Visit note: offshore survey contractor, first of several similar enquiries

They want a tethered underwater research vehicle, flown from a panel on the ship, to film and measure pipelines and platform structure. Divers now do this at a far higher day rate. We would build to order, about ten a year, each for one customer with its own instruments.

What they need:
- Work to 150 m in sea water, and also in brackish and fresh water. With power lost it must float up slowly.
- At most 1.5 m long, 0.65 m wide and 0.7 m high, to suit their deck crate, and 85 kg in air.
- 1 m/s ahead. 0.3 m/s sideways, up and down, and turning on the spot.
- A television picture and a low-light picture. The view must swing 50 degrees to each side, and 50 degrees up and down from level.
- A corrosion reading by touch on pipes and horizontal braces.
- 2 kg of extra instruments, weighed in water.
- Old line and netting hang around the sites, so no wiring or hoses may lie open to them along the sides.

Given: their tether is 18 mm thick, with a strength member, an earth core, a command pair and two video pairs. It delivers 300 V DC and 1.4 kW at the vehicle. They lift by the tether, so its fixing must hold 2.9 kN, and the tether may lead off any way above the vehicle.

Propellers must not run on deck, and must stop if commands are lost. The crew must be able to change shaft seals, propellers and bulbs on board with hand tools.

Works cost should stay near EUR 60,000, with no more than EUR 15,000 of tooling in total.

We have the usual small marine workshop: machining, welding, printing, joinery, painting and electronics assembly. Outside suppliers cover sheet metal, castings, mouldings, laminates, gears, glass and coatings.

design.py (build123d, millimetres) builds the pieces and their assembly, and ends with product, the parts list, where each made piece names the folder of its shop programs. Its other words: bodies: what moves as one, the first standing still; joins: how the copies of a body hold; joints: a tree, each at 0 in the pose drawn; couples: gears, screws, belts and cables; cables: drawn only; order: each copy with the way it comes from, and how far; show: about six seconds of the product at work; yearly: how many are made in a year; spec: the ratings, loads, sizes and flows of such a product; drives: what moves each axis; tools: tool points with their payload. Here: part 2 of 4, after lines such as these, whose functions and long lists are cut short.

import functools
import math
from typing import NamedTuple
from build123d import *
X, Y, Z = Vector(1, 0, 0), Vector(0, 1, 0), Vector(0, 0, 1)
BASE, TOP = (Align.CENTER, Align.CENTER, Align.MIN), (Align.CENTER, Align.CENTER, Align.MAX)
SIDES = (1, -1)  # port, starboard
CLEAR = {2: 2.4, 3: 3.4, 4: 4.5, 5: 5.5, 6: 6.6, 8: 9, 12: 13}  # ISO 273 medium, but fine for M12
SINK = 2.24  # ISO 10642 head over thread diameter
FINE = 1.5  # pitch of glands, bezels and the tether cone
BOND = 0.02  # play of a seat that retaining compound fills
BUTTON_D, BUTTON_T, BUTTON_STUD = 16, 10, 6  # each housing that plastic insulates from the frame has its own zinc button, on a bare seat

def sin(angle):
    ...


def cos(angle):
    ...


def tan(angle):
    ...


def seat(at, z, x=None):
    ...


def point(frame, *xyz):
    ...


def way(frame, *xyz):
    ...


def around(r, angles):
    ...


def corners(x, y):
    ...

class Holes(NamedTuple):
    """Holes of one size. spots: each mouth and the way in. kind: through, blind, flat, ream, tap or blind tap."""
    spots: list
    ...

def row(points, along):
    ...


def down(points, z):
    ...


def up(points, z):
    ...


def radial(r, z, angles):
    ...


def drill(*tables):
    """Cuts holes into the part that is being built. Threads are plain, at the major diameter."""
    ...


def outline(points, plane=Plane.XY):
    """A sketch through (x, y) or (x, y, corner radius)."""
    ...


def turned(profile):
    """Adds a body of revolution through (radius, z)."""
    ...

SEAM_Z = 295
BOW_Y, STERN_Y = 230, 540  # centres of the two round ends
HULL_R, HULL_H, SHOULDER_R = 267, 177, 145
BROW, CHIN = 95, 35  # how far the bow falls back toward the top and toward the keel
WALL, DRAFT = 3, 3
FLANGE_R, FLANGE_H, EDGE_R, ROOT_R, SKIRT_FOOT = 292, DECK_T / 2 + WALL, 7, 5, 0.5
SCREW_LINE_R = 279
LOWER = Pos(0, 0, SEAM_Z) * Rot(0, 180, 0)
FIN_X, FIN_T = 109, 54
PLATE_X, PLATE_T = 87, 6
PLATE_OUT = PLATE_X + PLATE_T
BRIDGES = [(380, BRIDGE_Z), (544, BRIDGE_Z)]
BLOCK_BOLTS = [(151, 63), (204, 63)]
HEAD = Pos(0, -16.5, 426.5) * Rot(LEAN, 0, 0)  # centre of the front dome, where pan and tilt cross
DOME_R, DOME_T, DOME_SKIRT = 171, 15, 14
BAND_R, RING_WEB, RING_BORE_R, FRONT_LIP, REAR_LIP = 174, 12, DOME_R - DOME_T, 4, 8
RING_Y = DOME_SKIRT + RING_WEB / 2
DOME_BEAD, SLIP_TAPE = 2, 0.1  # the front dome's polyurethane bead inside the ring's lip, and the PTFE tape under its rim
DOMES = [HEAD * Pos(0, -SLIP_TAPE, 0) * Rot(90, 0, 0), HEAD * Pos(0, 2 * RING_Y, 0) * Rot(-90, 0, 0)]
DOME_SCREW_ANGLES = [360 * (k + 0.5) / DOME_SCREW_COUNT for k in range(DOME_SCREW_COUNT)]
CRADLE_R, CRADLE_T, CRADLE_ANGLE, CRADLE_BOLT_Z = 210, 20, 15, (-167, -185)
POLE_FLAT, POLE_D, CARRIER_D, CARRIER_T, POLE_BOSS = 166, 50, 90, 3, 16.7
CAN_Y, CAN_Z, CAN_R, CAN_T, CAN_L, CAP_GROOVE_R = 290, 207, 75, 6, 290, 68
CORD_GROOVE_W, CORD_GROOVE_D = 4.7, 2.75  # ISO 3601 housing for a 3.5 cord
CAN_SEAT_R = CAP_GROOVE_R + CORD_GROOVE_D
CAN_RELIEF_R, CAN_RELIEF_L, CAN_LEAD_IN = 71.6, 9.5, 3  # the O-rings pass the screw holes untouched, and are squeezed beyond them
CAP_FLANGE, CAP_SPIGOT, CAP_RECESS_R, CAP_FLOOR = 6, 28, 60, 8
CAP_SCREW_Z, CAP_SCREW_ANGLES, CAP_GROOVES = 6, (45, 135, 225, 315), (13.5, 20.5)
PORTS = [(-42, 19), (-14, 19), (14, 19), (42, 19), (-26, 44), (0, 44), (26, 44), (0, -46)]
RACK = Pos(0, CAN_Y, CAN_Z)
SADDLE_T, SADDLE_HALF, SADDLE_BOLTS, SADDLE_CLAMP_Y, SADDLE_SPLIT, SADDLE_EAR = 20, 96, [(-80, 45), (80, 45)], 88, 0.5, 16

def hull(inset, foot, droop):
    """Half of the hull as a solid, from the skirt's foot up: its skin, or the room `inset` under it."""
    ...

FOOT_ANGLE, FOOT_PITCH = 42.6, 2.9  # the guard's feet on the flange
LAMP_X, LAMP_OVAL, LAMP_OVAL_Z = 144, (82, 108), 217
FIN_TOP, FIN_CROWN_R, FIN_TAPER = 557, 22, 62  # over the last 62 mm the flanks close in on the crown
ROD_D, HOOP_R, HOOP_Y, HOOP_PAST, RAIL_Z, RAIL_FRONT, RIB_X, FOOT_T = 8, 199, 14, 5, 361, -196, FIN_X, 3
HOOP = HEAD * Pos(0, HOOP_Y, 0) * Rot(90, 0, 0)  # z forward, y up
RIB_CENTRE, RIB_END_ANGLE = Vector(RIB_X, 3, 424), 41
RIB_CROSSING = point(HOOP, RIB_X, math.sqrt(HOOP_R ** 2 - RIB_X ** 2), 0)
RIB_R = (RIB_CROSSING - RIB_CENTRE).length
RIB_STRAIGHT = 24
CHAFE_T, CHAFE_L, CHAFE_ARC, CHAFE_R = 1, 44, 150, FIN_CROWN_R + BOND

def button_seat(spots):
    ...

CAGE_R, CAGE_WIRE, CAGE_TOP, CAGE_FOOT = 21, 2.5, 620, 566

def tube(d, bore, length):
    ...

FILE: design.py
def bent(d, moves):
    """Rod that starts along +x from the origin: (length,) feeds, (angle, radius) bends toward +y, or away if negative."""
    with BuildPart() as part:
        with BuildLine() as path:
            at, heading = Vector(), 0
            for move in moves:
                ahead = Vector(cos(heading), sin(heading))
                if len(move) == 1:
                    at = Line(at, at + ahead * move[0]) @ 1
                else:
                    at = JernArc(at, ahead, move[1], move[0]) @ 1
                    heading += move[0]
        with BuildSketch(Plane.YZ):
            Circle(d / 2)
        sweep(path=path.wire())
    return part.part


CAGE_LEG = CAGE_TOP - CAGE_R - CAGE_FOOT
CAGE_MOVES = [(CAGE_LEG,), (180, CAGE_R), (CAGE_LEG,)]


def make_cage_hoop():
    return bent(CAGE_WIRE, CAGE_MOVES)


# ================================================================== guard
HOOP_KNEE = (HOOP_R * cos(HOOP_PAST), -HOOP_R * sin(HOOP_PAST))
HOOP_START = point(HOOP, *HOOP_KNEE, 0)
LEG_WAY = way(HOOP, -sin(HOOP_PAST), -cos(HOOP_PAST), 0)
HOOP_LEG = (SEAM_Z + FLANGE_H + FOOT_T + ROD_D / 2 * math.hypot(LEG_WAY.X, LEG_WAY.Y) - HOOP_START.Z) / LEG_WAY.Z
HOOP_MOVES = [(HOOP_LEG,), (180 + 2 * HOOP_PAST, HOOP_R), (HOOP_LEG,)]
HOOP_PLACE = seat(HOOP_START + LEG_WAY * HOOP_LEG, way(HOOP, 0, 0, 1), -LEG_WAY)
RAIL_END = HOOP_START + LEG_WAY * ((RAIL_Z - HOOP_START.Z) / LEG_WAY.Z) - Y * 5.07
RAIL_R = (RAIL_END.X ** 2 + (RAIL_END.Y - RAIL_FRONT) ** 2) / (2 * (RAIL_END.Y - RAIL_FRONT))
RAIL_HALF = math.degrees(math.acos(1 - (RAIL_END.Y - RAIL_FRONT) / RAIL_R))
RAIL_MOVES = [(2 * RAIL_HALF, RAIL_R)]
RAIL_PLACE = seat(RAIL_END, -Z, (-cos(RAIL_HALF), -sin(RAIL_HALF), 0))
RIB_FOOT = Vector(RIB_X, RAIL_FRONT + RAIL_R - math.sqrt(RAIL_R ** 2 - RIB_X ** 2), RAIL_Z)
FORE_RIB_R = 176
FORE_RIB_CHORD = RIB_CROSSING - RIB_FOOT
FORE_RIB_HALF = math.degrees(math.asin(FORE_RIB_CHORD.length / 2 / FORE_RIB_R))
FORE_RIB_START = math.degrees(math.atan2(FORE_RIB_CHORD.Z, FORE_RIB_CHORD.Y)) + FORE_RIB_HALF  # its heading on the rail
FORE_RIB_CENTRE = RIB_FOOT + Vector(0, sin(FORE_RIB_START), -cos(FORE_RIB_START)) * FORE_RIB_R
RAIL_BUTT, HOOP_BUTT = 1.5, 1.34  # degrees of a rib that the rod it meets takes up
FORE_RIB_MOVES = [(2 * FORE_RIB_HALF - RAIL_BUTT - HOOP_BUTT, FORE_RIB_R)]
AFT_RIB_START = math.degrees(math.asin((RIB_CROSSING - RIB_CENTRE).Y / RIB_R)) + HOOP_BUTT
AFT_RIB_MOVES = [(RIB_END_ANGLE - AFT_RIB_START, RIB_R), (RIB_STRAIGHT,)]


def rib_place(s, centre, r, heading):
    at = centre + Vector(0, -sin(heading), cos(heading)) * r
    return seat((s * RIB_X, at.Y, at.Z), -X, (0, cos(heading), sin(heading)))


def make_guard_hoop():
    return bent(ROD_D, HOOP_MOVES)


def make_guard_rail():
    return bent(ROD_D, RAIL_MOVES)


def make_fore_rib():
    return bent(ROD_D, FORE_RIB_MOVES)


def make_aft_rib():
    return bent(ROD_D, AFT_RIB_MOVES)


FOOT_HALF = SCREW_LINE_R * sin(FOOT_PITCH)
FEET = [Pos(0, BOW_Y, SEAM_Z + FLANGE_H) * Rot(0, 0, s * FOOT_ANGLE) * Pos(0, -SCREW_LINE_R * cos(FOOT_PITCH), 0) for s in SIDES]


def make_guard_foot():
    with BuildPart() as part:
        with BuildSketch():
            SlotCenterToCenter(2 * FOOT_HALF, 12)
            with Locations((FOOT_HALF, 0), (-FOOT_HALF, 0)):
                Circle(CLEAR[5] / 2, mode=Mode.SUBTRACT)
        extrude(amount=FOOT_T)
    return part.part


# ================================================================== camera sphere
# The sea presses both domes on the ring's web, where their rims slide with heat and depth. The front one is bonded with polyurethane,
# an elastic bead between its step and the lip that seals and holds it; its rim is left unbonded. The rear one is drawn down on its O-ring
# by a vacuum at the purge plugs; the screws then seat in the ring's lip and only peg the dome, so nothing clamps the acrylic
DOME_STEP_R, LIP_PLAY, POLE_LEAD_IN = 169, 0.3, (20, 2.5)  # ISO 3601-2 lead-in: angle and length
LIP_R, DOME_SCREW_Z, DOME_PEG = DOME_STEP_R + LIP_PLAY, REAR_LIP / 2, 4
DOME_HOLES = [Holes(radial(DOME_STEP_R, DOME_SCREW_Z - DOME_SKIRT, DOME_SCREW_ANGLES), CLEAR[2], DOME_PEG, "blind")]


def bowl(r, skirt, draft=0):
    with BuildPart() as part:
        with BuildSketch(Plane.XZ):
            with BuildLine():
                CenterArc((0, 0), r, 0, 90)
                Polyline((0, r), (0, -skirt), (r + skirt * tan(draft), -skirt), (r, 0))
            make_face()
        revolve()
    return part.part


def dome(lip, gap=LIP_PLAY):
    with BuildPart() as part:
        add(bowl(DOME_R, DOME_SKIRT))
        add(bowl(DOME_R - DOME_T, DOME_SKIRT, DRAFT), mode=Mode.SUBTRACT)
        with BuildSketch(Plane.XY.offset(-DOME_SKIRT)):
            Circle(BAND_R)
            Circle(LIP_R - gap, mode=Mode.SUBTRACT)
        extrude(amount=lip + gap, mode=Mode.SUBTRACT)
    return part.part


def make_front_dome():
    return dome(FRONT_LIP, DOME_BEAD)


def make_rear_dome():
    angle, length = POLE_LEAD_IN
    with BuildPart() as part:
        add(dome(REAR_LIP))
        split(bisect_by=Plane.XY.offset(POLE_FLAT), keep=Keep.BOTTOM)
        Cylinder(POLE_D / 2, DOME_R, align=BASE, mode=Mode.SUBTRACT)
        with Locations((0, 0, POLE_FLAT)):
            Cone(POLE_D / 2, POLE_D / 2 + length * tan(angle), length, align=TOP, mode=Mode.SUBTRACT)
        drill(*DOME_HOLES)
    return part.part


FOOT_SCREW, LUG_R, LUG_L, LUG_FILLET = (56, -136.5), 6, 40, 9  # two lugs carry the head
LUG_ANGLE = math.degrees(math.atan2(FOOT_SCREW[0], -FOOT_SCREW[1]))
RING_FRONT, RING_REAR, RING_CHAMFER = RING_WEB / 2 + FRONT_LIP, -RING_WEB / 2 - REAR_LIP, 0.5
FACE_GROOVE_R, FACE_GROOVE_W, FACE_GROOVE_D = 160.6, 3.4, 1.9  # ISO 3601 face housing for a 2.5 cord
PLUG_ANGLES, PLUG_SEAT_R = (85, 95), BAND_R - 0.3
RING_DOME_HOLES = Holes(radial(BAND_R, -RING_WEB / 2 - DOME_SCREW_Z, DOME_SCREW_ANGLES), 2, BAND_R - LIP_R + 0.1, "tap", sink=2 * SINK)
RING_CRADLE_HOLES = Holes(radial(BAND_R, 0, (270 - CRADLE_ANGLE, 270 + CRADLE_ANGLE)), 6, 10.5, "blind tap")
RING_PLUG_HOLES = Holes(radial(PLUG_SEAT_R, 0, PLUG_ANGLES), 6, 7.5, "blind tap")
RING_FOOT_HOLES = Holes(up([(s * FOOT_SCREW[0], FOOT_SCREW[1]) for s in SIDES], -RING_WEB / 2), 4, RING_WEB, "tap")
RING_HOLES = [RING_DOME_HOLES, RING_CRADLE_HOLES, RING_PLUG_HOLES, Holes(RING_PLUG_HOLES.spots, 3, BAND_R - RING_BORE_R + 1), RING_FOOT_HOLES]


def ring_bore():
    with BuildSketch() as sketch:
        Circle(RING_BORE_R)
        with Locations(*[Pos(s * FOOT_SCREW[0], FOOT_SCREW[1]) * Rot(0, 0, s * LUG_ANGLE - 135) * Pos(-LUG_R, -LUG_R) for s in SIDES]):
            RectangleRounded(LUG_L, LUG_L, LUG_R, align=Align.MIN, mode=Mode.SUBTRACT)
        fillet([v for v in sketch.vertices() if v.Y < -1 and abs(math.hypot(v.X, v.Y) - RING_BORE_R) < 1e-4], LUG_FILLET)
    return sketch.face()


def plug_flats():
    with BuildSketch() as sketch:
        with Locations(*[Rot(0, 0, angle) * Pos(PLUG_SEAT_R + 1, 0) for angle in PLUG_ANGLES]):
            Rectangle(2, 24)
    return sketch.sketch


def make_joint_ring():
    c, hole = RING_CHAMFER, RING_BORE_R - LUG_L
    side = lambda s, end: [(BAND_R, end - s * c), (BAND_R - c, end), (LIP_R + c, end), (LIP_R, end - s * c), (LIP_R, s * RING_WEB / 2), (hole, s * RING_WEB / 2)]
    with BuildPart() as part:
        turned(side(1, RING_FRONT) + side(-1, RING_REAR)[::-1])
        extrude(ring_bore(), RING_WEB, both=True, mode=Mode.SUBTRACT)
        extrude(plug_flats(), -RING_REAR, both=True, mode=Mode.SUBTRACT)
        with BuildSketch(Plane.XY.offset(-RING_WEB / 2)):
            Circle(FACE_GROOVE_R + FACE_GROOVE_W)
            Circle(FACE_GROOVE_R, mode=Mode.SUBTRACT)
        extrude(amount=FACE_GROOVE_D, mode=Mode.SUBTRACT)
        drill(*RING_HOLES)
    return part.part


CRADLE_HORN = -159
CRADLE_HOLES = [Holes(radial(CRADLE_R, 0, (270 - CRADLE_ANGLE, 270 + CRADLE_ANGLE)), CLEAR[6], CRADLE_R - BAND_R + 1),
                Holes([(Vector(s * PLATE_X, z, 0), -s * X) for s in SIDES for z in CRADLE_BOLT_Z], 6, 16, "blind tap")]


def make_cradle():
    keel = CRADLE_R / cos(CRADLE_ANGLE)
    with BuildPart() as part:
        with BuildSketch():
            add(outline([(0, -keel, 60), (PLATE_X, PLATE_X * tan(CRADLE_ANGLE) - keel), (PLATE_X, CRADLE_HORN), (-PLATE_X, CRADLE_HORN), (-PLATE_X, PLATE_X * tan(CRADLE_ANGLE) - keel)]))
            Circle(BAND_R + 0.03, mode=Mode.SUBTRACT)
        extrude(amount=CRADLE_T / 2, both=True)
        drill(*CRADLE_HOLES)
    return part.part


POLE = DOMES[1] * Pos(0, 0, POLE_FLAT)
PENETRATOR_T, CAMERA_BOARD, CAMERA_BOARD_PITCH, BOARD_T, POST = 8, (80, 80), 27, 1.6, 5
PENETRATOR_PROFILE = [(0, -POLE_BOSS), (POLE_D / 2 - 1, -POLE_BOSS), (POLE_D / 2 - 0.05, 2 - POLE_BOSS), (POLE_D / 2 - 0.05, -8), (22.65, -8), (22.65, -4), (POLE_D / 2 - 0.05, -4), (POLE_D / 2 - 0.05, 0),
                      (39, 0), (39, PENETRATOR_T - 2), (37, PENETRATOR_T), (0, PENETRATOR_T)]
CARRIER_SCREWS = around(16, (90, 210, 330))
PENETRATOR_HOLES = [Holes(down([(0, 0)], PENETRATOR_T), 12, PENETRATOR_T + POLE_BOSS, "tap", pitch=FINE), Holes(up([(x, -y) for x, y in CARRIER_SCREWS], -POLE_BOSS), 4, 9, "blind tap"),
                    button_seat(down([(0, 20)], PENETRATOR_T))]
CARRIER = POLE * Pos(0, 0, -POLE_BOSS) * Rot(180, 0, 0)  # z forward, y up
CARRIER_HOLES = [Holes(down(corners(CAMERA_BOARD_PITCH, CAMERA_BOARD_PITCH), CARRIER_T), 3, CARRIER_T, "tap")]
CAMERA_BOARD_AT = CARRIER * Pos(0, 0, CARRIER_T + POST)


def make_penetrator():
    with BuildPart() as part:
        turned(PENETRATOR_PROFILE)
        drill(*PENETRATOR_HOLES)
    return part.part


def make_board_carrier():
    with BuildPart() as part:
        with BuildSketch():
            Circle(CARRIER_D / 2)
            Circle(8, mode=Mode.SUBTRACT)
            with Locations(*CARRIER_SCREWS):
                Circle(CLEAR[4] / 2, mode=Mode.SUBTRACT)
        extrude(amount=CARRIER_T)
        drill(*CARRIER_HOLES)
    return part.part


# ================================================================== pan and tilt head
TILT_POSE = 24
FORK_IN, FORK_T, FORK_W, FORK_FLOOR, FORK_BASE_T, FORK_R, FORK_TOP = 76, 8, 32, -119, 6, 30, 28
FORK_OUT, FORK_UNDER = FORK_IN + FORK_T, FORK_FLOOR - FORK_BASE_T
PAN_TEETH, TILT_TEETH, PINION_TEETH, MODULE, BACKLASH = 108, 60, 24, 1, 0.1
PAN_CENTRES, TILT_CENTRES = MODULE * (PAN_TEETH + PINION_TEETH) / 2, MODULE * (TILT_TEETH + PINION_TEETH) / 2
PAN_WHEEL_T, GEAR_T, PINION_L, SPINDLE_D, SPINDLE_L, SPINDLE_SHOULDER_R = 4, 5, 12.5, 19.99, 8, 12.5
PAN_FOOT_TOP, PAN_FOOT_T = FORK_UNDER - PAN_WHEEL_T - 0.5, 12
MOTOR_PLATE_T, MOTOR_POST, MOTOR_POSTS = 3, 12, [(24, 85), (-24, 85)]
MOTOR_PLATE_Z = PAN_FOOT_TOP + MOTOR_POST
DRUM_R, DRUM_BORE_R, DRUM_FRONT, DRUM_BACK, DRUM_BAND_R, DRUM_BAND_W, DRUM_FLAT = 63, 60, 96, -58, 69.5, 30, 68.5
LENS_Y, NIGHT_AT, NIGHT_D, NIGHT_SCREW = 28, (26, -34), 22, 14.5  # the low-light camera looks out under the lens, beside the lowest post
DRUM = HEAD * Rot(90 - TILT_POSE, 0, 0)  # z along the line of sight, y up
PAN_WHEEL = HEAD * Pos(0, 0, FORK_UNDER)
PAN_MOTOR = HEAD * Pos(0, PAN_CENTRES, MOTOR_PLATE_Z + MOTOR_PLATE_T) * Rot(0, 180, 0)
TILT_MOTOR_TURN = 45  # it leans forward, to lie within the side disc
TILT_MOTOR = HEAD * seat((FORK_OUT + MOTOR_PLATE_T, TILT_CENTRES, 0), -X, -Y) * Rot(0, 0, -TILT_MOTOR_TURN)
TILT_WHEEL = DRUM * seat((DRUM_FLAT, 0, 0), X, Z)


def gear_face(module, teeth):
    """Involute teeth of 20 degrees, with a tooth on +x."""
    pitch_r = module * teeth / 2
    base, tip, root = pitch_r * cos(20), pitch_r + module, pitch_r - 1.25 * module
    roll = lambda r: math.tan(a := math.acos(min(base / r, 1))) - a
    half = lambda r: math.degrees((math.pi * module / 2 - BACKLASH) / (2 * pitch_r) + roll(pitch_r) - roll(r))
    low = max(base, root + 0.3 * module)
    flank = [(r, half(r)) for r in (low, (low + tip) / 2, tip)]
    toe = half(low) + math.degrees(0.15 * module / root)
    edges = []
    for k in range(teeth):
        at = lambda r, a: Vector(r * cos(a + 360 * k / teeth), r * sin(a + 360 * k / teeth))
        edges += [Edge.make_line(at(root, -toe), at(low, -half(low))), Edge.make_three_point_arc(*[at(r, -a) for r, a in flank]), Edge.make_line(at(tip, -half(tip)), at(tip, half(tip))),
                  Edge.make_three_point_arc(*[at(r, a) for r, a in flank[::-1]]), Edge.make_line(at(low, half(low)), at(root, toe)), Edge.make_line(at(root, toe), at(root, 360 / teeth - toe))]
    return Face(Wire(edges))


def toothed(module, teeth, z0, z1):
    """Cuts teeth into the blank that is being built."""
    blank = Face(Wire.make_circle(module * (teeth / 2 + 2)))
    extrude(Pos(0, 0, z0) * (blank - gear_face(module, teeth)), z1 - z0, dir=Z, mode=Mode.SUBTRACT)


PAN_WHEEL_SCREWS = [(x, y) for x, y in corners(24, 8)]
PAN_TIP_R = MODULE * (PAN_TEETH / 2 + 1)
SPINDLE_END = -PAN_WHEEL_T - 0.5 - SPINDLE_L
PAN_WHEEL_PROFILE = [(0, SPINDLE_END), (SPINDLE_D / 2 - 0.5, SPINDLE_END), (SPINDLE_D / 2, SPINDLE_END + 0.5), (SPINDLE_D / 2, -PAN_WHEEL_T - 0.5), (SPINDLE_SHOULDER_R, -PAN_WHEEL_T - 0.5), (SPINDLE_SHOULDER_R, -PAN_WHEEL_T),
                     (PAN_TIP_R, -PAN_WHEEL_T), (PAN_TIP_R, 0), (7.98, 0), (7.98, 3.5), (7.48, 4), (0, 4)]
PAN_WHEEL_HOLES = [Holes(down(PAN_WHEEL_SCREWS, 0), 4, PAN_WHEEL_T, "tap"), Holes(up([(0, 0)], SPINDLE_END), 5, 9.5, "blind tap")]


def make_pan_wheel():
    with BuildPart() as part:
        turned(PAN_WHEEL_PROFILE)
        toothed(MODULE, PAN_TEETH, -PAN_WHEEL_T, 0)
        drill(*PAN_WHEEL_HOLES)
    return part.part


RETAINER_T = 4
RETAINER_PROFILE = [(CLEAR[5] / 2, 0), (SPINDLE_SHOULDER_R, 0), (SPINDLE_SHOULDER_R, RETAINER_T - 0.5), (SPINDLE_SHOULDER_R - 0.5, RETAINER_T), (CLEAR[5] / 2, RETAINER_T)]
RETAINER_HOLES = [Holes(down([(0, 0)], RETAINER_T), CLEAR[5], RETAINER_T, sink=5 * SINK)]


def make_pan_retainer():
    with BuildPart() as part:
        turned(RETAINER_PROFILE)
        drill(*RETAINER_HOLES)
    return part.part


TILT_TIP_R, TILT_WHEEL_SCREWS = MODULE * (TILT_TEETH / 2 + 1), [(10.5, 0), (-10.5, 0)]
TILT_WHEEL_PROFILE = [(5.3, 0), (TILT_TIP_R, 0), (TILT_TIP_R, GEAR_T), (5.3, GEAR_T), (5.01, GEAR_T - 0.3), (5.01, 0.3)]
TILT_WHEEL_HOLES = [Holes(down(TILT_WHEEL_SCREWS, GEAR_T), CLEAR[3], GEAR_T, sink=3 * SINK)]


def make_tilt_wheel():
    with BuildPart() as part:
        turned(TILT_WHEEL_PROFILE)
        toothed(MODULE, TILT_TEETH, 0, GEAR_T)
        drill(*TILT_WHEEL_HOLES)
    return part.part


PINION_TIP_R, PINION_HUB_R, PINION_BORE, PINION_SCREW_Z = MODULE * (PINION_TEETH / 2 + 1), 7.5, 6.02, 9
PINION_PROFILE = [(PINION_BORE / 2, 0), (PINION_TIP_R, 0), (PINION_TIP_R, GEAR_T), (PINION_HUB_R, GEAR_T), (PINION_HUB_R, PINION_L - 0.5), (PINION_HUB_R - 0.5, PINION_L), (PINION_BORE / 2, PINION_L)]
PINION_HOLES = [Holes(radial(PINION_HUB_R, PINION_SCREW_Z, [0]), 3, PINION_HUB_R - 2, "tap")]


def make_pinion():
    with BuildPart() as part:
        turned(PINION_PROFILE)
        toothed(MODULE, PINION_TEETH, 0, GEAR_T)
        drill(*PINION_HOLES)
    return part.part


RING_BACK = RING_Y + RING_WEB / 2
PAN_FOOT_ARM = FOOT_SCREW[0] + 5
PAN_FOOT_OUTLINE = [(s * x, y, *r) for s in SIDES for x, y, *r in [(23, -23, 18), (23, RING_BACK, 4.5), (PAN_FOOT_ARM, RING_BACK), (PAN_FOOT_ARM, RING_BACK + 8), (30, RING_BACK + 8, 5), (30, 91, 5)][::s]]
PAN_BEARING = (36, 20, SPINDLE_L, 27)  # crossed rollers bear 34 N m, eight times the head's weight on its side
PAN_FOOT_BORE, PINION_WELL = 31, 20
PAN_FOOT_HOLES = [Holes(down(MOTOR_POSTS, 0), 4, PAN_FOOT_T, "tap"), Holes(row([(s * FOOT_SCREW[0], RING_BACK + 8, FOOT_SCREW[1] - PAN_FOOT_TOP) for s in SIDES], -Y), CLEAR[4], 8)]


def make_pan_foot():
    with BuildPart() as part:
        extrude(outline(PAN_FOOT_OUTLINE), -PAN_FOOT_T)
        Cylinder(PAN_FOOT_BORE / 2, PAN_FOOT_T, align=TOP, mode=Mode.SUBTRACT)
        Cylinder((PAN_BEARING[0] + BOND) / 2, PAN_BEARING[2], align=TOP, mode=Mode.SUBTRACT)
        Cone((PAN_BEARING[0] + BOND) / 2, PAN_BEARING[0] / 2 + 0.4, 0.4, align=TOP, mode=Mode.SUBTRACT)
        with Locations((0, PAN_CENTRES)):
            Cylinder(PINION_WELL / 2, PAN_FOOT_T, align=TOP, mode=Mode.SUBTRACT)
        drill(*PAN_FOOT_HOLES)
    return part.part


MOTOR_BOLTS = [(s * 9, y) for y in (-9, 24) for s in SIDES]  # 18 by 33, as on worm gear motors of size 370
PAN_PLATE_HOLES = [Holes(up([(x, PAN_CENTRES + y) for x, y in MOTOR_BOLTS], 0), CLEAR[3], MOTOR_PLATE_T, sink=3 * SINK)]


def make_pan_motor_plate():
    with BuildPart() as part:
        with BuildSketch():
            add(outline([(s * x, y, 4) for s in SIDES for x, y in [(14, PAN_CENTRES - 14), (14, 72), (30, 78), (30, 96)][::s]]))
            with Locations((0, PAN_CENTRES)):
                Circle(5, mode=Mode.SUBTRACT)
            with Locations(*MOTOR_POSTS):
                Circle(CLEAR[4] / 2, mode=Mode.SUBTRACT)
        extrude(amount=MOTOR_PLATE_T)
        drill(*PAN_PLATE_HOLES)
    return part.part


DISC_R, DISC_T, DISC_EDGE_R, DISC_POST, DISC_POSTS, DISC_EYE = 68, 1.5, 8, 28, [(38, 38), (-38, -38)], 10  # a key reaches the trunnion's screw through the eye
DISC_H = MOTOR_PLATE_T + DISC_POST + DISC_T
DISC_HOLES = [Holes(down(DISC_POSTS, DISC_H), CLEAR[3], DISC_T)]
TILT_PLATE_R, TILT_PLATE_SCREWS, TILT_LEAD, TILT_LEAD_D, TRUNNION_BEARING = DISC_R - DISC_T - 0.5, [(-6, 20), (6, -30)], (-12, 54), 11, (22, 10, 6, 13.8)
TILT_PLATE_HOLES = [Holes(up([(TILT_CENTRES + y * cos(TILT_MOTOR_TURN) - z * sin(TILT_MOTOR_TURN), y * sin(TILT_MOTOR_TURN) + z * cos(TILT_MOTOR_TURN)) for y, z in MOTOR_BOLTS], 0),
                          CLEAR[3], MOTOR_PLATE_T, sink=3 * SINK), Holes(down(DISC_POSTS, MOTOR_PLATE_T), 3, MOTOR_PLATE_T, "tap")]


def make_tilt_motor_plate():
    with BuildPart() as part:
        with BuildSketch():
            Circle(TILT_PLATE_R)
            Circle(13, mode=Mode.SUBTRACT)
            with Locations((TILT_CENTRES, 0)):
                Circle(5, mode=Mode.SUBTRACT)
            with Locations(TILT_LEAD):
                Circle(TILT_LEAD_D / 2, mode=Mode.SUBTRACT)
            with Locations(*TILT_PLATE_SCREWS):
                Circle(CLEAR[4] / 2, mode=Mode.SUBTRACT)
        extrude(amount=MOTOR_PLATE_T)
        drill(*TILT_PLATE_HOLES)
    return part.part


def make_side_disc():
    """Covers the tilt motor, and keeps the cable loops off it."""
    inner = DISC_R - DISC_T
    with BuildPart() as part:
        turned([(DISC_R, 0), (DISC_R, DISC_H, DISC_EDGE_R), (DISC_EYE / 2, DISC_H), (DISC_EYE / 2, DISC_H - DISC_T), (inner, DISC_H - DISC_T, DISC_EDGE_R - DISC_T), (inner, 0)])
        drill(*DISC_HOLES)
    return part.part


FORK = HEAD * Rot(90, 0, 0)  # z forward, y up
FORK_OUTLINE = [(FORK_OUT, FORK_TOP), (FORK_IN, FORK_TOP), (FORK_IN, FORK_FLOOR, FORK_R - FORK_T), (-FORK_IN, FORK_FLOOR, FORK_R - FORK_T), (-FORK_IN, FORK_TOP), (-FORK_OUT, FORK_TOP),
                (-FORK_OUT, FORK_UNDER, FORK_R), (FORK_OUT, FORK_UNDER, FORK_R)]
FORK_HOLES = [Holes(row([(FORK_OUT, 0, 0)], -X) + row([(-FORK_OUT, 0, 0)], X), TRUNNION_BEARING[0] + BOND, FORK_T, "ream", sink=TRUNNION_BEARING[0] + 0.8), Holes(row([(0, FORK_UNDER, 0)], Y), 16, FORK_BASE_T, "ream"),
              Holes(row([(x, FORK_FLOOR, y) for x, y in PAN_WHEEL_SCREWS], -Y), CLEAR[4], FORK_BASE_T, sink=4 * SINK), Holes(row([(FORK_OUT, z, -y) for y, z in TILT_PLATE_SCREWS], -X), 4, FORK_T, "tap")]


def make_fork():
    with BuildPart() as part:
        extrude(outline(FORK_OUTLINE), FORK_W / 2, both=True)
        drill(*FORK_HOLES)
    return part.part


LID_SCREW_ANGLES, LID_SCREW_Z, LID_T, LID_SPIGOT = (30, 150, 270), 5, 4, 10
DRUM_PROFILE = [(DRUM_BORE_R + 0.5, DRUM_BACK), (DRUM_R, DRUM_BACK), (DRUM_R, -DRUM_BAND_W / 2), (DRUM_BAND_R - 1, -DRUM_BAND_W / 2), (DRUM_BAND_R, 1 - DRUM_BAND_W / 2), (DRUM_BAND_R, DRUM_BAND_W / 2 - 1),
                (DRUM_BAND_R - 1, DRUM_BAND_W / 2), (DRUM_R, DRUM_BAND_W / 2), (DRUM_R, DRUM_FRONT), (DRUM_BORE_R + 0.5, DRUM_FRONT), (DRUM_BORE_R, DRUM_FRONT - 0.5), (DRUM_BORE_R, DRUM_BACK + 0.5)]
DRUM_WALL = DRUM_FLAT - DRUM_BORE_R + 1.5
DRUM_LID_HOLES = Holes(radial(DRUM_R, DRUM_FRONT - LID_SCREW_Z, LID_SCREW_ANGLES) + radial(DRUM_R, DRUM_BACK + LID_SCREW_Z, LID_SCREW_ANGLES), CLEAR[3], DRUM_R - DRUM_BORE_R + 0.5, sink=3 * SINK)
DRUM_CABLE, DRUM_CABLE_D = (50, -30), 11  # angle and z of the cable's hole, and its size
DRUM_HOLES = [Holes(radial(DRUM_FLAT, 0, (0, 180)), 8, DRUM_WALL, "tap"), Holes([spot for z, _ in TILT_WHEEL_SCREWS for spot in radial(DRUM_FLAT, z, [0])], 3, DRUM_WALL, "tap"),
              DRUM_LID_HOLES, Holes(radial(DRUM_R, DRUM_CABLE[1], DRUM_CABLE[:1]), DRUM_CABLE_D, 5)]


def make_camera_drum():
    with BuildPart() as part:
        turned(DRUM_PROFILE)
        with PolarLocations(DRUM_FLAT + 2, 2):
            Box(4, 40, 40, mode=Mode.SUBTRACT)
        drill(*DRUM_HOLES)
    return part.part


LID_FIT_R, LENS_HOLE_D = DRUM_BORE_R - 0.05, 48
FRONT_LID_PROFILE = [(0, -LID_SPIGOT), (LID_FIT_R - 0.5, -LID_SPIGOT), (LID_FIT_R, 0.5 - LID_SPIGOT), (LID_FIT_R, 0), (DRUM_R, 0), (DRUM_R, LID_T - 2), (DRUM_R - 2, LID_T), (0, LID_T)]
REAR_LID_PROFILE = [(0, 0), (50, 0), (50, -LID_SPIGOT), *FRONT_LID_PROFILE[1:]]
LID_HOLES = [Holes(radial(DRUM_BORE_R, -LID_SCREW_Z, LID_SCREW_ANGLES), 3, 6, "blind tap")]
CAMERA_POSTS, CAMERA_POST_L, CAMERA_PLATE_T = [(38, 22), (-38, 22), (0, -32)], 25, 3
FRONT_LID_HOLES = LID_HOLES + [Holes(up(CAMERA_POSTS, -LID_SPIGOT), 3, 8, "blind tap"), Holes(down([(NIGHT_AT[0] + s * NIGHT_SCREW, NIGHT_AT[1]) for s in SIDES], LID_T), 3, 7, "blind tap"),
                               Holes(down([NIGHT_AT], LID_T), NIGHT_D + 0.4, LID_T + LID_SPIGOT)]
FRONT_LID, REAR_LID = DRUM * Pos(0, 0, DRUM_FRONT), DRUM * Pos(0, 0, DRUM_BACK) * Rot(0, 180, 0)
CAMERA_PLATE = FRONT_LID * Pos(0, 0, -LID_SPIGOT - CAMERA_POST_L - CAMERA_PLATE_T)


def make_front_lid():
    with BuildPart() as part:
        turned(FRONT_LID_PROFILE)
        with Locations((0, LENS_Y)):
            Cylinder(LENS_HOLE_D / 2, 40, mode=Mode.SUBTRACT)
        drill(*FRONT_LID_HOLES)
    return part.part


def make_rear_lid():
    with BuildPart() as part:
        turned(REAR_LID_PROFILE)
        drill(*LID_HOLES)
    return part.part

HOOD_PROFILE = [(22, -6), (LENS_HOLE_D / 2 - 0.5, -6), (LENS_HOLE_D / 2 - 0.03, -5.5), (LENS_HOLE_D / 2 - 0.03, 0), (35, 0), (35, 21), (34, 22), (30, 22), (30, 18), (26, 16), (26, 12), (22, 10)]


def make_lens_hood():
    with BuildPart() as part:
        turned(HOOD_PROFILE)
    return part.part


FOCUS_MODULE, FOCUS_TEETH, FOCUS_PINION_TEETH, FOCUS_GEAR_Z, LENS_D, MODULE_BOLT, FOCUS_BOLT = 0.8, 64, 20, 6, 42, 16, 5.5
FOCUS_Y = LENS_Y - FOCUS_MODULE * (FOCUS_TEETH + FOCUS_PINION_TEETH) / 2
MODULE_BOLTS = [(x, LENS_Y + y) for x, y in corners(MODULE_BOLT + 4, MODULE_BOLT)]
FOCUS_BOLTS = [(FOCUS_BOLT, FOCUS_Y), (-FOCUS_BOLT, FOCUS_Y)]
CAMERA_PLATE_HOLES = [Holes(down(FOCUS_BOLTS, CAMERA_PLATE_T), CLEAR[2], CAMERA_PLATE_T)]


def make_camera_plate():
    with BuildPart() as part:
        with BuildSketch():
            add(outline([(44, 16, 6), (44, 30, 6), (24, 51, 6), (-24, 51, 6), (-44, 30, 6), (-44, 16, 6), (0, -44, 8)]))
            with Locations((0, LENS_Y)):
                Circle(15.5, mode=Mode.SUBTRACT)
            with Locations((0, FOCUS_Y)):
                Circle(2.5, mode=Mode.SUBTRACT)
            with Locations(*CAMERA_POSTS, *MODULE_BOLTS):
                Circle(CLEAR[3] / 2, mode=Mode.SUBTRACT)
        extrude(amount=CAMERA_PLATE_T)
        drill(*CAMERA_PLATE_HOLES)
    return part.part


def blank(bore, module, teeth):
    return [(bore / 2, 0), (module * (teeth / 2 + 1), 0), (module * (teeth / 2 + 1), GEAR_T), (bore / 2, GEAR_T)]


FOCUS_PINION_BORE = 3 + BOND
FOCUS_GEAR_PROFILE, FOCUS_PINION_PROFILE = blank(LENS_D + 0.06, FOCUS_MODULE, FOCUS_TEETH), blank(FOCUS_PINION_BORE, FOCUS_MODULE, FOCUS_PINION_TEETH)


def make_focus_gear():
    with BuildPart() as part:
        turned(FOCUS_GEAR_PROFILE)
        toothed(FOCUS_MODULE, FOCUS_TEETH, 0, GEAR_T)
    return part.part


def make_focus_pinion():
    with BuildPart() as part:
        turned(FOCUS_PINION_PROFILE)
        toothed(FOCUS_MODULE, FOCUS_PINION_TEETH, 0, GEAR_T)
    return part.part


# ================================================================== electronics can
CAN_MOUTH = [(CAN_R, 0.5), (CAN_R - 0.5, 0), (CAN_RELIEF_R + 0.5, 0), (CAN_RELIEF_R, 1), (CAN_RELIEF_R, CAN_RELIEF_L), (CAN_SEAT_R, CAN_RELIEF_L + CAN_LEAD_IN),
             (CAN_SEAT_R, CAP_SPIGOT + 1), (CAN_R - CAN_T, CAP_SPIGOT + 3)]
CAN_PROFILE = [(r, s * (CAN_L / 2 - depth)) for s in SIDES for r, depth in CAN_MOUTH[::s]]
CAN_HOLES = [Holes([spot for s in SIDES for spot in radial(CAN_R, s * (CAN_L / 2 - CAP_SCREW_Z), CAP_SCREW_ANGLES)], CLEAR[4], CAN_T + 0.5, sink=4 * SINK)]
CAP_FIT_R, CAP_LAND_R = CAN_SEAT_R - 0.04, CAN_RELIEF_R - 0.06  # H8/f7
CAP_PROFILE = [(0, -CAP_FLANGE), (CAN_R - 1.5, -CAP_FLANGE), (CAN_R - 0.5, 1 - CAP_FLANGE), (CAN_R - 0.5, 0), (CAP_LAND_R, 0), (CAP_LAND_R, CAN_RELIEF_L - 0.5), (CAP_FIT_R, CAN_RELIEF_L + 0.5),
               *[p for z in CAP_GROOVES for p in ((CAP_FIT_R, z), (CAP_GROOVE_R, z), (CAP_GROOVE_R, z + CORD_GROOVE_W), (CAP_FIT_R, z + CORD_GROOVE_W))],
               (CAP_FIT_R, CAP_SPIGOT - 1.5), (CAP_FIT_R - 0.7, CAP_SPIGOT), (CAP_RECESS_R, CAP_SPIGOT), (CAP_RECESS_R, CAP_FLOOR), (0, CAP_FLOOR)]
CHASSIS_BOLTS = [(30, -22), (-30, -22)]
CAP_HOLES = [Holes(radial(CAP_LAND_R, CAP_SCREW_Z, CAP_SCREW_ANGLES), 4, 7.6, "blind tap"), Holes(up(PORTS, -CAP_FLANGE), 12, CAP_FLANGE + CAP_FLOOR, "tap", pitch=FINE),
             Holes(down(CHASSIS_BOLTS, CAP_FLOOR), 5, 8, "blind tap"), button_seat(up([(0, -14)], -CAP_FLANGE))]


def make_can():
    with BuildPart() as part:
        turned(CAN_PROFILE)
        drill(*CAN_HOLES)
    return part.part


def make_can_cap():
    with BuildPart() as part:
        turned(CAP_PROFILE)
        drill(*CAP_HOLES)
    return part.part


SADDLE_HOLES = [Holes(down(SADDLE_BOLTS, SADDLE_T), CLEAR[6], SADDLE_T), Holes(row([(s * SADDLE_CLAMP_Y, SADDLE_SPLIT, SADDLE_T / 2) for s in SIDES], Y), 6, 22, "blind tap")]
STRAP_HOLES = [Holes(row([(s * SADDLE_CLAMP_Y, -SADDLE_EAR, SADDLE_T / 2) for s in SIDES], Y), CLEAR[6], SADDLE_EAR)]


def make_saddle():
    with BuildPart() as part:
        with BuildSketch():
            add(outline([(s * x, y, *r) for s in SIDES for x, y, *r in [(SADDLE_HALF, SADDLE_SPLIT), (SADDLE_HALF, 58, 8), (45, CAN_R + 10, 8)][::s]]))
            Circle(CAN_R, mode=Mode.SUBTRACT)
        extrude(amount=SADDLE_T)
        drill(*SADDLE_HOLES)
    return part.part


def make_saddle_strap():
    with BuildPart() as part:
        with BuildSketch() as sketch:
            Circle(CAN_R + 6)
            Rectangle(2 * SADDLE_HALF, 2 * SADDLE_EAR)
            fillet([v for v in sketch.vertices() if v.Y < 0 and abs(v.X) < SADDLE_HALF - 1], 4.5)
            Circle(CAN_R, mode=Mode.SUBTRACT)
            split(bisect_by=Plane((0, -SADDLE_SPLIT, 0), z_dir=-Y))
        extrude(amount=SADDLE_T)
        drill(*STRAP_HOLES)
    return part.part


CHASSIS_T, CHASSIS_THICK, CHASSIS_W, CHASSIS_LEG = 4, 10, 100, 32
CHASSIS_START, CHASSIS_STEP, CHASSIS_END, EARTH_AT = CAP_FLOOR - CAN_L / 2, 0, 112, (-120, 32)
DRIVER, DRIVER_BOLTS, DRIVER_X = (50, 96), corners(21, 44), (-82, -28, 26, 80)
CONTROL, CONTROL_BOLTS, CONTROL_X = (90, 88), corners(41, 36), 66
CONVERTER, CONVERTER_BOLTS, CONVERTER_X = (110, 90, 26), corners(45, 30), -62
DRIVERS = [RACK * Pos(x, 0, POST) for x in DRIVER_X]
CONTROL_AT = RACK * Pos(CONTROL_X, 0, -CHASSIS_T - POST) * Rot(180, 0, 0)
CHASSIS_CONVERTER_HOLES = Holes(down([(CONVERTER_X + x, y) for x, y in CONVERTER_BOLTS], 0), CLEAR[4], CHASSIS_THICK, sink=4 * SINK)
CHASSIS_FLANGE_HOLES = Holes(row([(CHASSIS_START, y, z) for y, z in CHASSIS_BOLTS], X), CLEAR[5], CHASSIS_THICK)
CHASSIS_POSTS = [(x0 + x, y) for x0 in DRIVER_X for x, y in DRIVER_BOLTS] + [(CONTROL_X + x, y) for x, y in CONTROL_BOLTS]
CHASSIS_HOLES = [Holes(down([p for p in CHASSIS_POSTS if p[0] < CHASSIS_STEP], 0), 3, 5.5, "blind tap"), Holes(down([p for p in CHASSIS_POSTS if p[0] > CHASSIS_STEP], 0), 3, CHASSIS_T, "tap"),
                 Holes(down([EARTH_AT], 0), 4, CHASSIS_THICK, "tap"), CHASSIS_CONVERTER_HOLES, CHASSIS_FLANGE_HOLES]


def make_chassis():
    """Carries the boards, and leads the converter's heat to the cap through thermal paste at both faces: 0.55 K/W, or 36 K over the sea at full power."""
    foot = CHASSIS_START + CHASSIS_THICK
    with BuildPart() as part:
        extrude(outline([(CHASSIS_END, 0), (CHASSIS_START, 0), (CHASSIS_START, -CHASSIS_LEG), (foot, -CHASSIS_LEG), (foot, -CHASSIS_THICK), (CHASSIS_STEP, -CHASSIS_THICK),
                         (CHASSIS_STEP, -CHASSIS_T), (CHASSIS_END, -CHASSIS_T)], Plane.XZ), CHASSIS_W / 2, both=True)
        drill(*CHASSIS_HOLES)
    return part.part


def board(size, holes, middle=0):
    with BuildPart() as part:
        with BuildSketch():
            Rectangle(*size)
            with Locations(*holes):
                Circle(1.6, mode=Mode.SUBTRACT)
            if middle:
                Circle(middle / 2, mode=Mode.SUBTRACT)
        extrude(amount=BOARD_T)
    return part.part


CAMERA_BOARD_HOLE = 10
DRIVER_SOCKETS = {"power": (0, -38), "motor": (0, 38), "bus in": (17, -14), "bus out": (-17, -14)}
CONTROL_SOCKETS = {"power": (-36, 0), "drivers": (-26, 36), "depth": (-29, -37), "compass": (-31, -27), "port lamp": (24, 37), "starboard lamp": (24, 25), "tether": (32, 13), "sphere": (31, 2),
                   "log": (35, -9), "sounder": (35, -19), "probe": (28, -38), "water": (-16, -39), "leak": (-4, -39)}
CAMERA_SOCKETS = {"hull": (0, 33), "drum": (33, -10), "tilt": (33, 10), "pan": (0, -33)}


def make_driver_board():
    return board(DRIVER, DRIVER_BOLTS)


def make_control_board():
    return board(CONTROL, CONTROL_BOLTS)


def make_camera_board():
    return board(CAMERA_BOARD, corners(CAMERA_BOARD_PITCH, CAMERA_BOARD_PITCH), CAMERA_BOARD_HOLE)


# ================================================================== lamps
LAMP_DIP, LAMP_L, BEZEL_R, BEZEL_L, GLASS_D, GLASS_T, GLASS_Z, BEZEL_THREAD, CUP_T, CUP_BACK = 42, 78, 38, 24, 64, 8, -4, 66, 3, 130
LAMPS = [Pos(s * LAMP_X, 46, 197) * Rot(90 + LAMP_DIP, 0, 0) for s in SIDES]  # z along the beam, from the bezel's face
LAND_Z, LAMP_FLOOR = GLASS_Z - GLASS_T, -68
BULB_D, BULB_L = 51, 50  # IEC 60357 MR16 with its GU5.3 holder; 6 mm are left behind it for the leads
BEZEL_PROFILE = [(33.5, -BEZEL_L), (BEZEL_R - 1, -BEZEL_L), (BEZEL_R, 1 - BEZEL_L), (BEZEL_R, -1.5), (BEZEL_R - 1.5, 0), (32, 0), (29, GLASS_Z + 1), (29, GLASS_Z), (32.25, GLASS_Z), (32.25, LAND_Z - 1),
                 (BEZEL_THREAD / 2, LAND_Z - 1), (BEZEL_THREAD / 2, 0.5 - BEZEL_L)]
LAMP_BODY_PROFILE = [(0, -LAMP_L), (24, -LAMP_L), (25, 1 - LAMP_L), (35, -36), (35, -26), (31.8, -26), (31.8, -23), (BEZEL_THREAD / 2, -23), (BEZEL_THREAD / 2, LAND_Z - 2.5), (32, LAND_Z - 1.5), (28, LAND_Z - 1.5),
                     (28, LAND_Z), (BULB_D / 2 + 0.3, LAND_Z), (BULB_D / 2 + 0.3, LAND_Z - 3), (24, LAND_Z - 3), (24, -34), (14, LAMP_FLOOR), (0, LAMP_FLOOR)]
LAMP_SCREWS, LAMP_BUTTON = [(19.5, 0), (-19.5, 0)], (0, -19.5)
LAMP_BODY_HOLES = [Holes(up([(0, 0)], -LAMP_L), 12, LAMP_L + LAMP_FLOOR, "tap", pitch=FINE), Holes(up(LAMP_SCREWS, -LAMP_L), 4, 9, "blind tap"), button_seat(up([LAMP_BUTTON], -LAMP_L))]
CUP_IN_X, CUP_EDGE = LAMP_X - LAMP_OVAL[0] / 2, 1.5  # the rim's thin edge is blunted, and takes a bead of glue
BOW_TIE, BOW_TIE_AT, BOW_TIE_PITCH = (2 * (CUP_IN_X - CUP_T), 12, 25), (20, LAMP_OVAL_Z), 12
CUP_SCREWS = [(BOW_TIE_AT[0], BOW_TIE_AT[1] + s * BOW_TIE_PITCH / 2) for s in SIDES]
BOW_TIE_HOLES = [Holes([(Vector(s * BOW_TIE[0] / 2, 0, z - BOW_TIE_AT[1]), -s * X) for s in SIDES for _, z in CUP_SCREWS], 4, 10, "blind tap")]


def make_bezel():
    with BuildPart() as part:
        turned(BEZEL_PROFILE)
        drill(Holes(down(around(34.5, (0, 180)), 0), 3, 3, "flat"))  # for a two-pin key
    return part.part


def make_lamp_body():
    with BuildPart() as part:
        turned(LAMP_BODY_PROFILE)
        drill(*LAMP_BODY_HOLES)
    return part.part


def recess(s, grow):
    """The lamp's recess, `grow` larger all round, in the lamp's own frame."""
    to_lamp = LAMPS[s < 0].inverse()
    with BuildPart() as part:
        with BuildSketch(Plane(to_lamp * Plane.XZ.offset(-CUP_BACK + CUP_T - grow).location)):
            with Locations((s * LAMP_X, LAMP_OVAL_Z)):
                SlotOverall(LAMP_OVAL[1] + 2 * grow, LAMP_OVAL[0] + 2 * grow, rotation=90)
        extrude(amount=170)
        split(bisect_by=Plane.XY.offset(-LAMP_L - grow))
    return part.part


def lamp_cup(s):
    to_lamp = LAMPS[s < 0].inverse()
    with BuildPart() as part:
        add(recess(s, CUP_T))
        add(to_lamp * LOWER * hull(WALL + 0.1, -1, CHIN), mode=Mode.INTERSECT)
        add(recess(s, 0), mode=Mode.SUBTRACT)
        rim = part.faces().filter_by(GeomType.BSPLINE)
        chamfer([e for e in part.edges(Select.LAST) if e in rim.edges()], CUP_EDGE)
        drill(Holes(down([(0, 0)], -LAMP_L), 27, CUP_T), Holes(down([LAMP_BUTTON], -LAMP_L), BUTTON_D + 2, CUP_T), Holes(down(LAMP_SCREWS, -LAMP_L), CLEAR[4], CUP_T),
              Holes([(point(to_lamp, s * (CUP_IN_X + 1), y, z), way(to_lamp, -s, 0, 0)) for y, z in CUP_SCREWS], CLEAR[4], CUP_T + 2))
    return part.part


def make_bow_tie():
    """Joins the two cups, and stiffens the shell where it is cut away for the sphere."""
    with BuildPart() as part:
        Box(*BOW_TIE)
        drill(*BOW_TIE_HOLES)
    return part.part


def make_port_lamp_cup():
    return lamp_cup(1)


def make_starboard_lamp_cup():
    return lamp_cup(-1)


# ================================================================== corrosion probe and echo sounder
PROBE_X, PROBE_Z, PROBE_D, PROBE_HEAD_D, PROBE_NOSE, PROBE_HEAD_L, PROBE_SOCKET = 69, 68, 28, 36, -160, 96, 25
PROBE_WALL, PROBE_FACE_T = 3, 22
BLOCK_FRONT, BLOCK_BACK, BLOCK_SET_Y = 135, 214, 143
PROBE_HEAD = seat((PROBE_X, PROBE_NOSE, PROBE_Z), -Y, X)  # z forward, y up
PROBE_TUBE_L = BLOCK_BACK - (PROBE_NOSE + PROBE_HEAD_L - PROBE_SOCKET)
PROBE_HEAD_PROFILE = [(0, 0), (PROBE_HEAD_D / 2 - 2, 0), (PROBE_HEAD_D / 2, -2), (PROBE_HEAD_D / 2, 6 - PROBE_HEAD_L), (PROBE_HEAD_D / 2 - 2, -PROBE_HEAD_L), (PROBE_D / 2 + 0.1, -PROBE_HEAD_L),
                      (PROBE_D / 2 + 0.1, PROBE_SOCKET - PROBE_HEAD_L), (12.5, PROBE_SOCKET - PROBE_HEAD_L), (12.5, -PROBE_FACE_T), (0, -PROBE_FACE_T)]
POINT_AT, CELL_AT, CELL_D = (-6.5, 6.5), (3.5, -3.5), 14
PROBE_HEAD_HOLES = [Holes(down([POINT_AT], 0), 5, PROBE_FACE_T, "tap"), Holes(down([CELL_AT], 0), CELL_D + 0.25, PROBE_FACE_T)]
POINT_PROFILE = [(0, -24), (1.9, -24), (2.5, -23.4), (2.5, -2), (1.9, -2), (1.9, 0), (3.5, 0), (3.5, 7), (0.4, 17), (0, 17)]
SOUNDER_X, SOUNDER_Z, SOUNDER_D, SOUNDER_FACE, SOUNDER_L = -55, 79, 45, 119, 85


def make_probe_tube():
    """Floods through its open after end, where the lead comes out."""
    return tube(PROBE_D, PROBE_D - 2 * PROBE_WALL, PROBE_TUBE_L)


def make_probe_head():
    """Insulates the point and the cell, whose leads are potted behind them."""
    with BuildPart() as part:
        turned(PROBE_HEAD_PROFILE)
        drill(*PROBE_HEAD_HOLES)
    return part.part


def make_probe_point():
    with BuildPart() as part:
        turned(POINT_PROFILE)
    return part.part


PROBE_BLOCK, SOUNDER_BLOCK = (seat((x, BLOCK_BACK, z), -Y, X) for x, z in ((PROBE_X, PROBE_Z), (SOUNDER_X, SOUNDER_Z)))
PROBE_BLOCK_OUTLINE = [(-20, -19, 3), (PLATE_OUT - PROBE_X, -19, 3), (PLATE_OUT - PROBE_X, 21, 3), (-20, 21, 3)]
SOUNDER_BLOCK_OUTLINE = [(29, -29, 25), (29, 29, 25), (-PLATE_OUT - SOUNDER_X, 29, 3), (-PLATE_OUT - SOUNDER_X, -29, 3)]
PROBE_BLOCK_L, SOUNDER_BLOCK_L = BLOCK_BACK - BLOCK_FRONT, BLOCK_BACK - 142
PROBE_BLOCK_HOLES = [Holes(row([(PLATE_OUT - PROBE_X, z - PROBE_Z, BLOCK_BACK - y) for y, z in BLOCK_BOLTS], -X), 6, 14, "tap"), Holes(row([(0, 21, BLOCK_BACK - BLOCK_SET_Y)], -Y), 6, 9, "tap")]
SOUNDER_BLOCK_HOLES = [Holes(row([(-PLATE_OUT - SOUNDER_X, z - SOUNDER_Z, BLOCK_BACK - y) for y, z in BLOCK_BOLTS], X), 6, 12, "blind tap"), Holes(row([(0, 29, SOUNDER_BLOCK_L / 2)], -Y), 6, 9, "tap")]


def block(points, length, bore, holes):
    with BuildPart() as part:
        with BuildSketch():
            add(outline(points))
            Circle(bore / 2 + 0.15, mode=Mode.SUBTRACT)
        extrude(amount=length)
        drill(*holes)
    return part.part


def make_probe_block():
    return block(PROBE_BLOCK_OUTLINE, PROBE_BLOCK_L, PROBE_D, PROBE_BLOCK_HOLES)


def make_sounder_block():
    return block(SOUNDER_BLOCK_OUTLINE, SOUNDER_BLOCK_L, SOUNDER_D, SOUNDER_BLOCK_HOLES)


# ================================================================== tether termination and its bail, which hold four times the vehicle's weight
# The bail swings athwartships, the shackle rides on it, and the cone turns on the shackle's pin: the tether can lead any way, and bends nothing
TETHER_D, CONE_DROOP, TONGUE_R, EYE_Y, EYE_T, EYE_FLAT = 18, 10, 13, 438, 14, 12
SHACKLE_D, SHACKLE_GAP, SHACKLE_REACH = 8, 16, 29  # a D-shackle of 8 mm, 16 by 32 inside; its reach is from the bail's rod to its pin
BAIL_D, BAIL_BEND_R, BAIL_RISE, BAIL_Z, BAIL_BLOCK_T, BAIL_TAIL = 14, 21, 120, 490, 25, 24
BAIL_PLAY, BAIL_NECK = 0.2, 3.5  # from a block's face to its washer or collar, and to the rod's bend
BAIL_COLLAR = (28, BAIL_D + 0.1, 3)  # a DIN 1440 washer, TIG-welded to the rod on the side of the bend
BAIL_FORE, BAIL_AFT = (y + s * (BAIL_BLOCK_T / 2 + BAIL_NECK) for s, (y, _) in zip(SIDES, BRIDGES))  # where its bends begin
BAIL_END = BAIL_NECK + BAIL_BLOCK_T + BAIL_TAIL


def bail_leg(run):
    """Slope and length of the straight between a foot's bend and the crown's."""
    rise = BAIL_RISE - 2 * BAIL_BEND_R
    length = math.sqrt(run ** 2 + rise ** 2 - 4 * BAIL_BEND_R ** 2)
    return math.degrees(math.atan2(rise, run) + math.atan2(2 * BAIL_BEND_R, length)), length


(FORE_SLOPE, FORE_LEG), (AFT_SLOPE, AFT_LEG) = bail_leg(EYE_Y - BAIL_FORE), bail_leg(BAIL_AFT - EYE_Y)
BAIL_MOVES = [(BAIL_END,), (FORE_SLOPE, BAIL_BEND_R), (FORE_LEG,), (-FORE_SLOPE - AFT_SLOPE, BAIL_BEND_R), (AFT_LEG,), (AFT_SLOPE, BAIL_BEND_R), (BAIL_END,)]
BAIL_LENGTH = BAIL_AFT - BAIL_FORE + 2 * BAIL_END
SHACKLE_SEAT = CHAFE_R + CHAFE_T + SHACKLE_GAP / 2 + SHACKLE_D  # from the centre of the fin's crown to the tether's line
BAIL_ANGLE = math.degrees(math.asin((SHACKLE_SEAT + FIN_X * sin(CONE_DROOP) + (FIN_TOP - FIN_CROWN_R - BAIL_Z) * cos(CONE_DROOP)) / BAIL_RISE)) - CONE_DROOP
BAIL_WAY = Vector(cos(BAIL_ANGLE), 0, sin(BAIL_ANGLE))
BAIL = seat((0, BAIL_FORE - BAIL_END, BAIL_Z), Y.cross(BAIL_WAY), Y)  # x aft, y toward the crown
SHACKLE = seat(Vector(0, EYE_Y, BAIL_Z) + BAIL_WAY * BAIL_RISE, (cos(CONE_DROOP), 0, -sin(CONE_DROOP)), Y)  # z along the tether, y up
CONE = SHACKLE * Pos(0, 0, SHACKLE_REACH)
BAIL_BLOCK_H = BAIL_Z - SEAM_Z - HULL_H
BAIL_BLOCK_W, BAIL_BLOCK_TOP = 54, 35
BAIL_BLOCK_HOLES = [Holes(down([(0, BAIL_BLOCK_H)], BAIL_BLOCK_T / 2), BAIL_D + 0.5, BAIL_BLOCK_T, sink=BAIL_D + 2),
                    Holes(row([(x, BAIL_BLOCK_TOP, 0) for x in (18, -18)], -Y), CLEAR[6], BAIL_BLOCK_TOP)]


def make_bail():
    """Its ends turn in the blocks; a locking nut outside each takes a leg's inward pull, and a collar inside its outward push."""
    return bent(BAIL_D, BAIL_MOVES)


def make_bail_block():
    with BuildPart() as part:
        Box(BAIL_BLOCK_W, BAIL_BLOCK_TOP, BAIL_BLOCK_T, align=(Align.CENTER, Align.MIN, Align.CENTER))
        drill(*BAIL_BLOCK_HOLES)
    return part.part


CONE_JOINT, CONE_END, CONE_THREAD, NUT_THREAD, EYE_END, LEAD_Z = 42, 126, 42, 24, -14, 33
CONE_HEAD_PROFILE = [(0, EYE_END), (TONGUE_R - 2, EYE_END), (TONGUE_R, EYE_END + 2), (TONGUE_R, 16), (25, 28), (25, CONE_JOINT), (19.8, CONE_JOINT), (19.8, 45), (CONE_THREAD / 2, 45),
                     (CONE_THREAD / 2, 55), (20, 56), (12, 56), (12, 24), (0, 24)]
CONE_HEAD_HOLES = [Holes(radial(EYE_T / 2, 0, [90]), SHACKLE_D + 0.5, EYE_T), Holes(radial(25, LEAD_Z, [180]), 16, 20)]
CONE_PROFILE = [(21.5, CONE_JOINT), (26.5, CONE_JOINT), (27, CONE_JOINT + 0.5), (27, 46), (25.5, 46), (25.5, 56), (23.5, 78), (14.5, CONE_END), (12.5, CONE_END), (NUT_THREAD / 2, CONE_END - 0.5), (NUT_THREAD / 2, 112),
                (11.25, 112), (11.25, 104), (20.25, 66), (20.25, 58), (CONE_THREAD / 2, 58), (CONE_THREAD / 2, CONE_JOINT + 0.5)]
CONE_NUT_AF, CONE_NUT_T, CONE_NUT_BORE = 28, 11, TETHER_D + 0.5
CONE_NUT_PROFILE = [(CONE_NUT_BORE / 2, -12), (11, -12), (NUT_THREAD / 2, -11), (NUT_THREAD / 2, -3), (10.9, -3), (10.9, 0), (16.2, 0), (16.2, CONE_NUT_T - 3.7), (12.5, CONE_NUT_T),
                    (11.8, CONE_NUT_T), (10.6, CONE_NUT_T - 1.5), (9.7, CONE_NUT_T - 4), (CONE_NUT_BORE / 2, CONE_NUT_T - 8)]  # a bell mouth spares the sheath


def make_cone_head():
    with BuildPart() as part:
        turned(CONE_HEAD_PROFILE)
        with Locations(*[(0, s * (EYE_T + TONGUE_R) / 2, EYE_FLAT) for s in SIDES]):
            Box(4 * TONGUE_R, TONGUE_R, EYE_FLAT - EYE_END, align=TOP, mode=Mode.SUBTRACT)
        drill(*CONE_HEAD_HOLES)
    return part.part


def make_cone():
    """The tether's strength member is spread in the taper and potted."""
    with BuildPart() as part:
        turned(CONE_PROFILE)
    return part.part


def make_cone_nut():
    with BuildPart() as part:
        turned(CONE_NUT_PROFILE)
        with BuildSketch():
            RegularPolygon(CONE_NUT_AF / 2, 6, major_radius=False)
        extrude(amount=20, both=True, mode=Mode.INTERSECT)
    return part.part


# ================================================================== standard parts
CAP_HEAD = {2: 3.8, 3: 5.5, 4: 7, 5: 8.5, 6: 10, 8: 13}
KEY = {2: 1.5, 3: 2.5, 4: 3, 5: 4, 6: 5, 8: 6}
SPANNER, NUT_H = {6: 10, 8: 13, 12: 18, 14: 21}, {6: 7, 8: 9.2, 12: 13.8, 14: 16.4}
WASHER = {4: (9, 4.3, 0.8), 5: (10, 5.3, 1), 6: (12, 6.4, 1.6), 8: (16, 8.4, 1.6), 12: (24, 13, 2.5), 14: (28, 15, 2.5)}


def hexagon(across, z0, z1, mode=Mode.ADD):
    extrude(outline(around(across / 2 / cos(30), range(0, 360, 60)), Plane.XY.offset(z0)), z1 - z0, mode=mode)


def lathed(profile):
    with BuildPart() as part:
        turned(profile)
    return part.part


def screw(kind, d, length):
    r = d / 2
    head = {"ISO4762": [(r, 0), (CAP_HEAD[d] / 2, 0), (CAP_HEAD[d] / 2, d), (0, d)], "ISO7380": [(r, 0), (0.92 * d, 0), (0.8 * d, 0.25 * d), (0.4 * d, 0.55 * d), (0, 0.55 * d)],
            "ISO10642": [(r, r - SINK * r), (SINK * r, 0), (0, 0)]}.get(kind, [(r, 0), (0, 0)])
    with BuildPart() as part:
        turned([(0, -length), (0.8 * r, -length), (r, 0.2 * r - length), *head])
        if kind == "ISO4017":
            hexagon(SPANNER[d], 0, 4)
        elif kind != "ROD":
            hexagon(KEY[d] if kind == "ISO4762" else r, head[-1][1] - r, head[-1][1], Mode.SUBTRACT)
    return part.part


def nut(d, height):
    with BuildPart() as part:
        hexagon(SPANNER[d], 0, height)
        Cylinder(d / 2, height, align=BASE, mode=Mode.SUBTRACT)
    return part.part
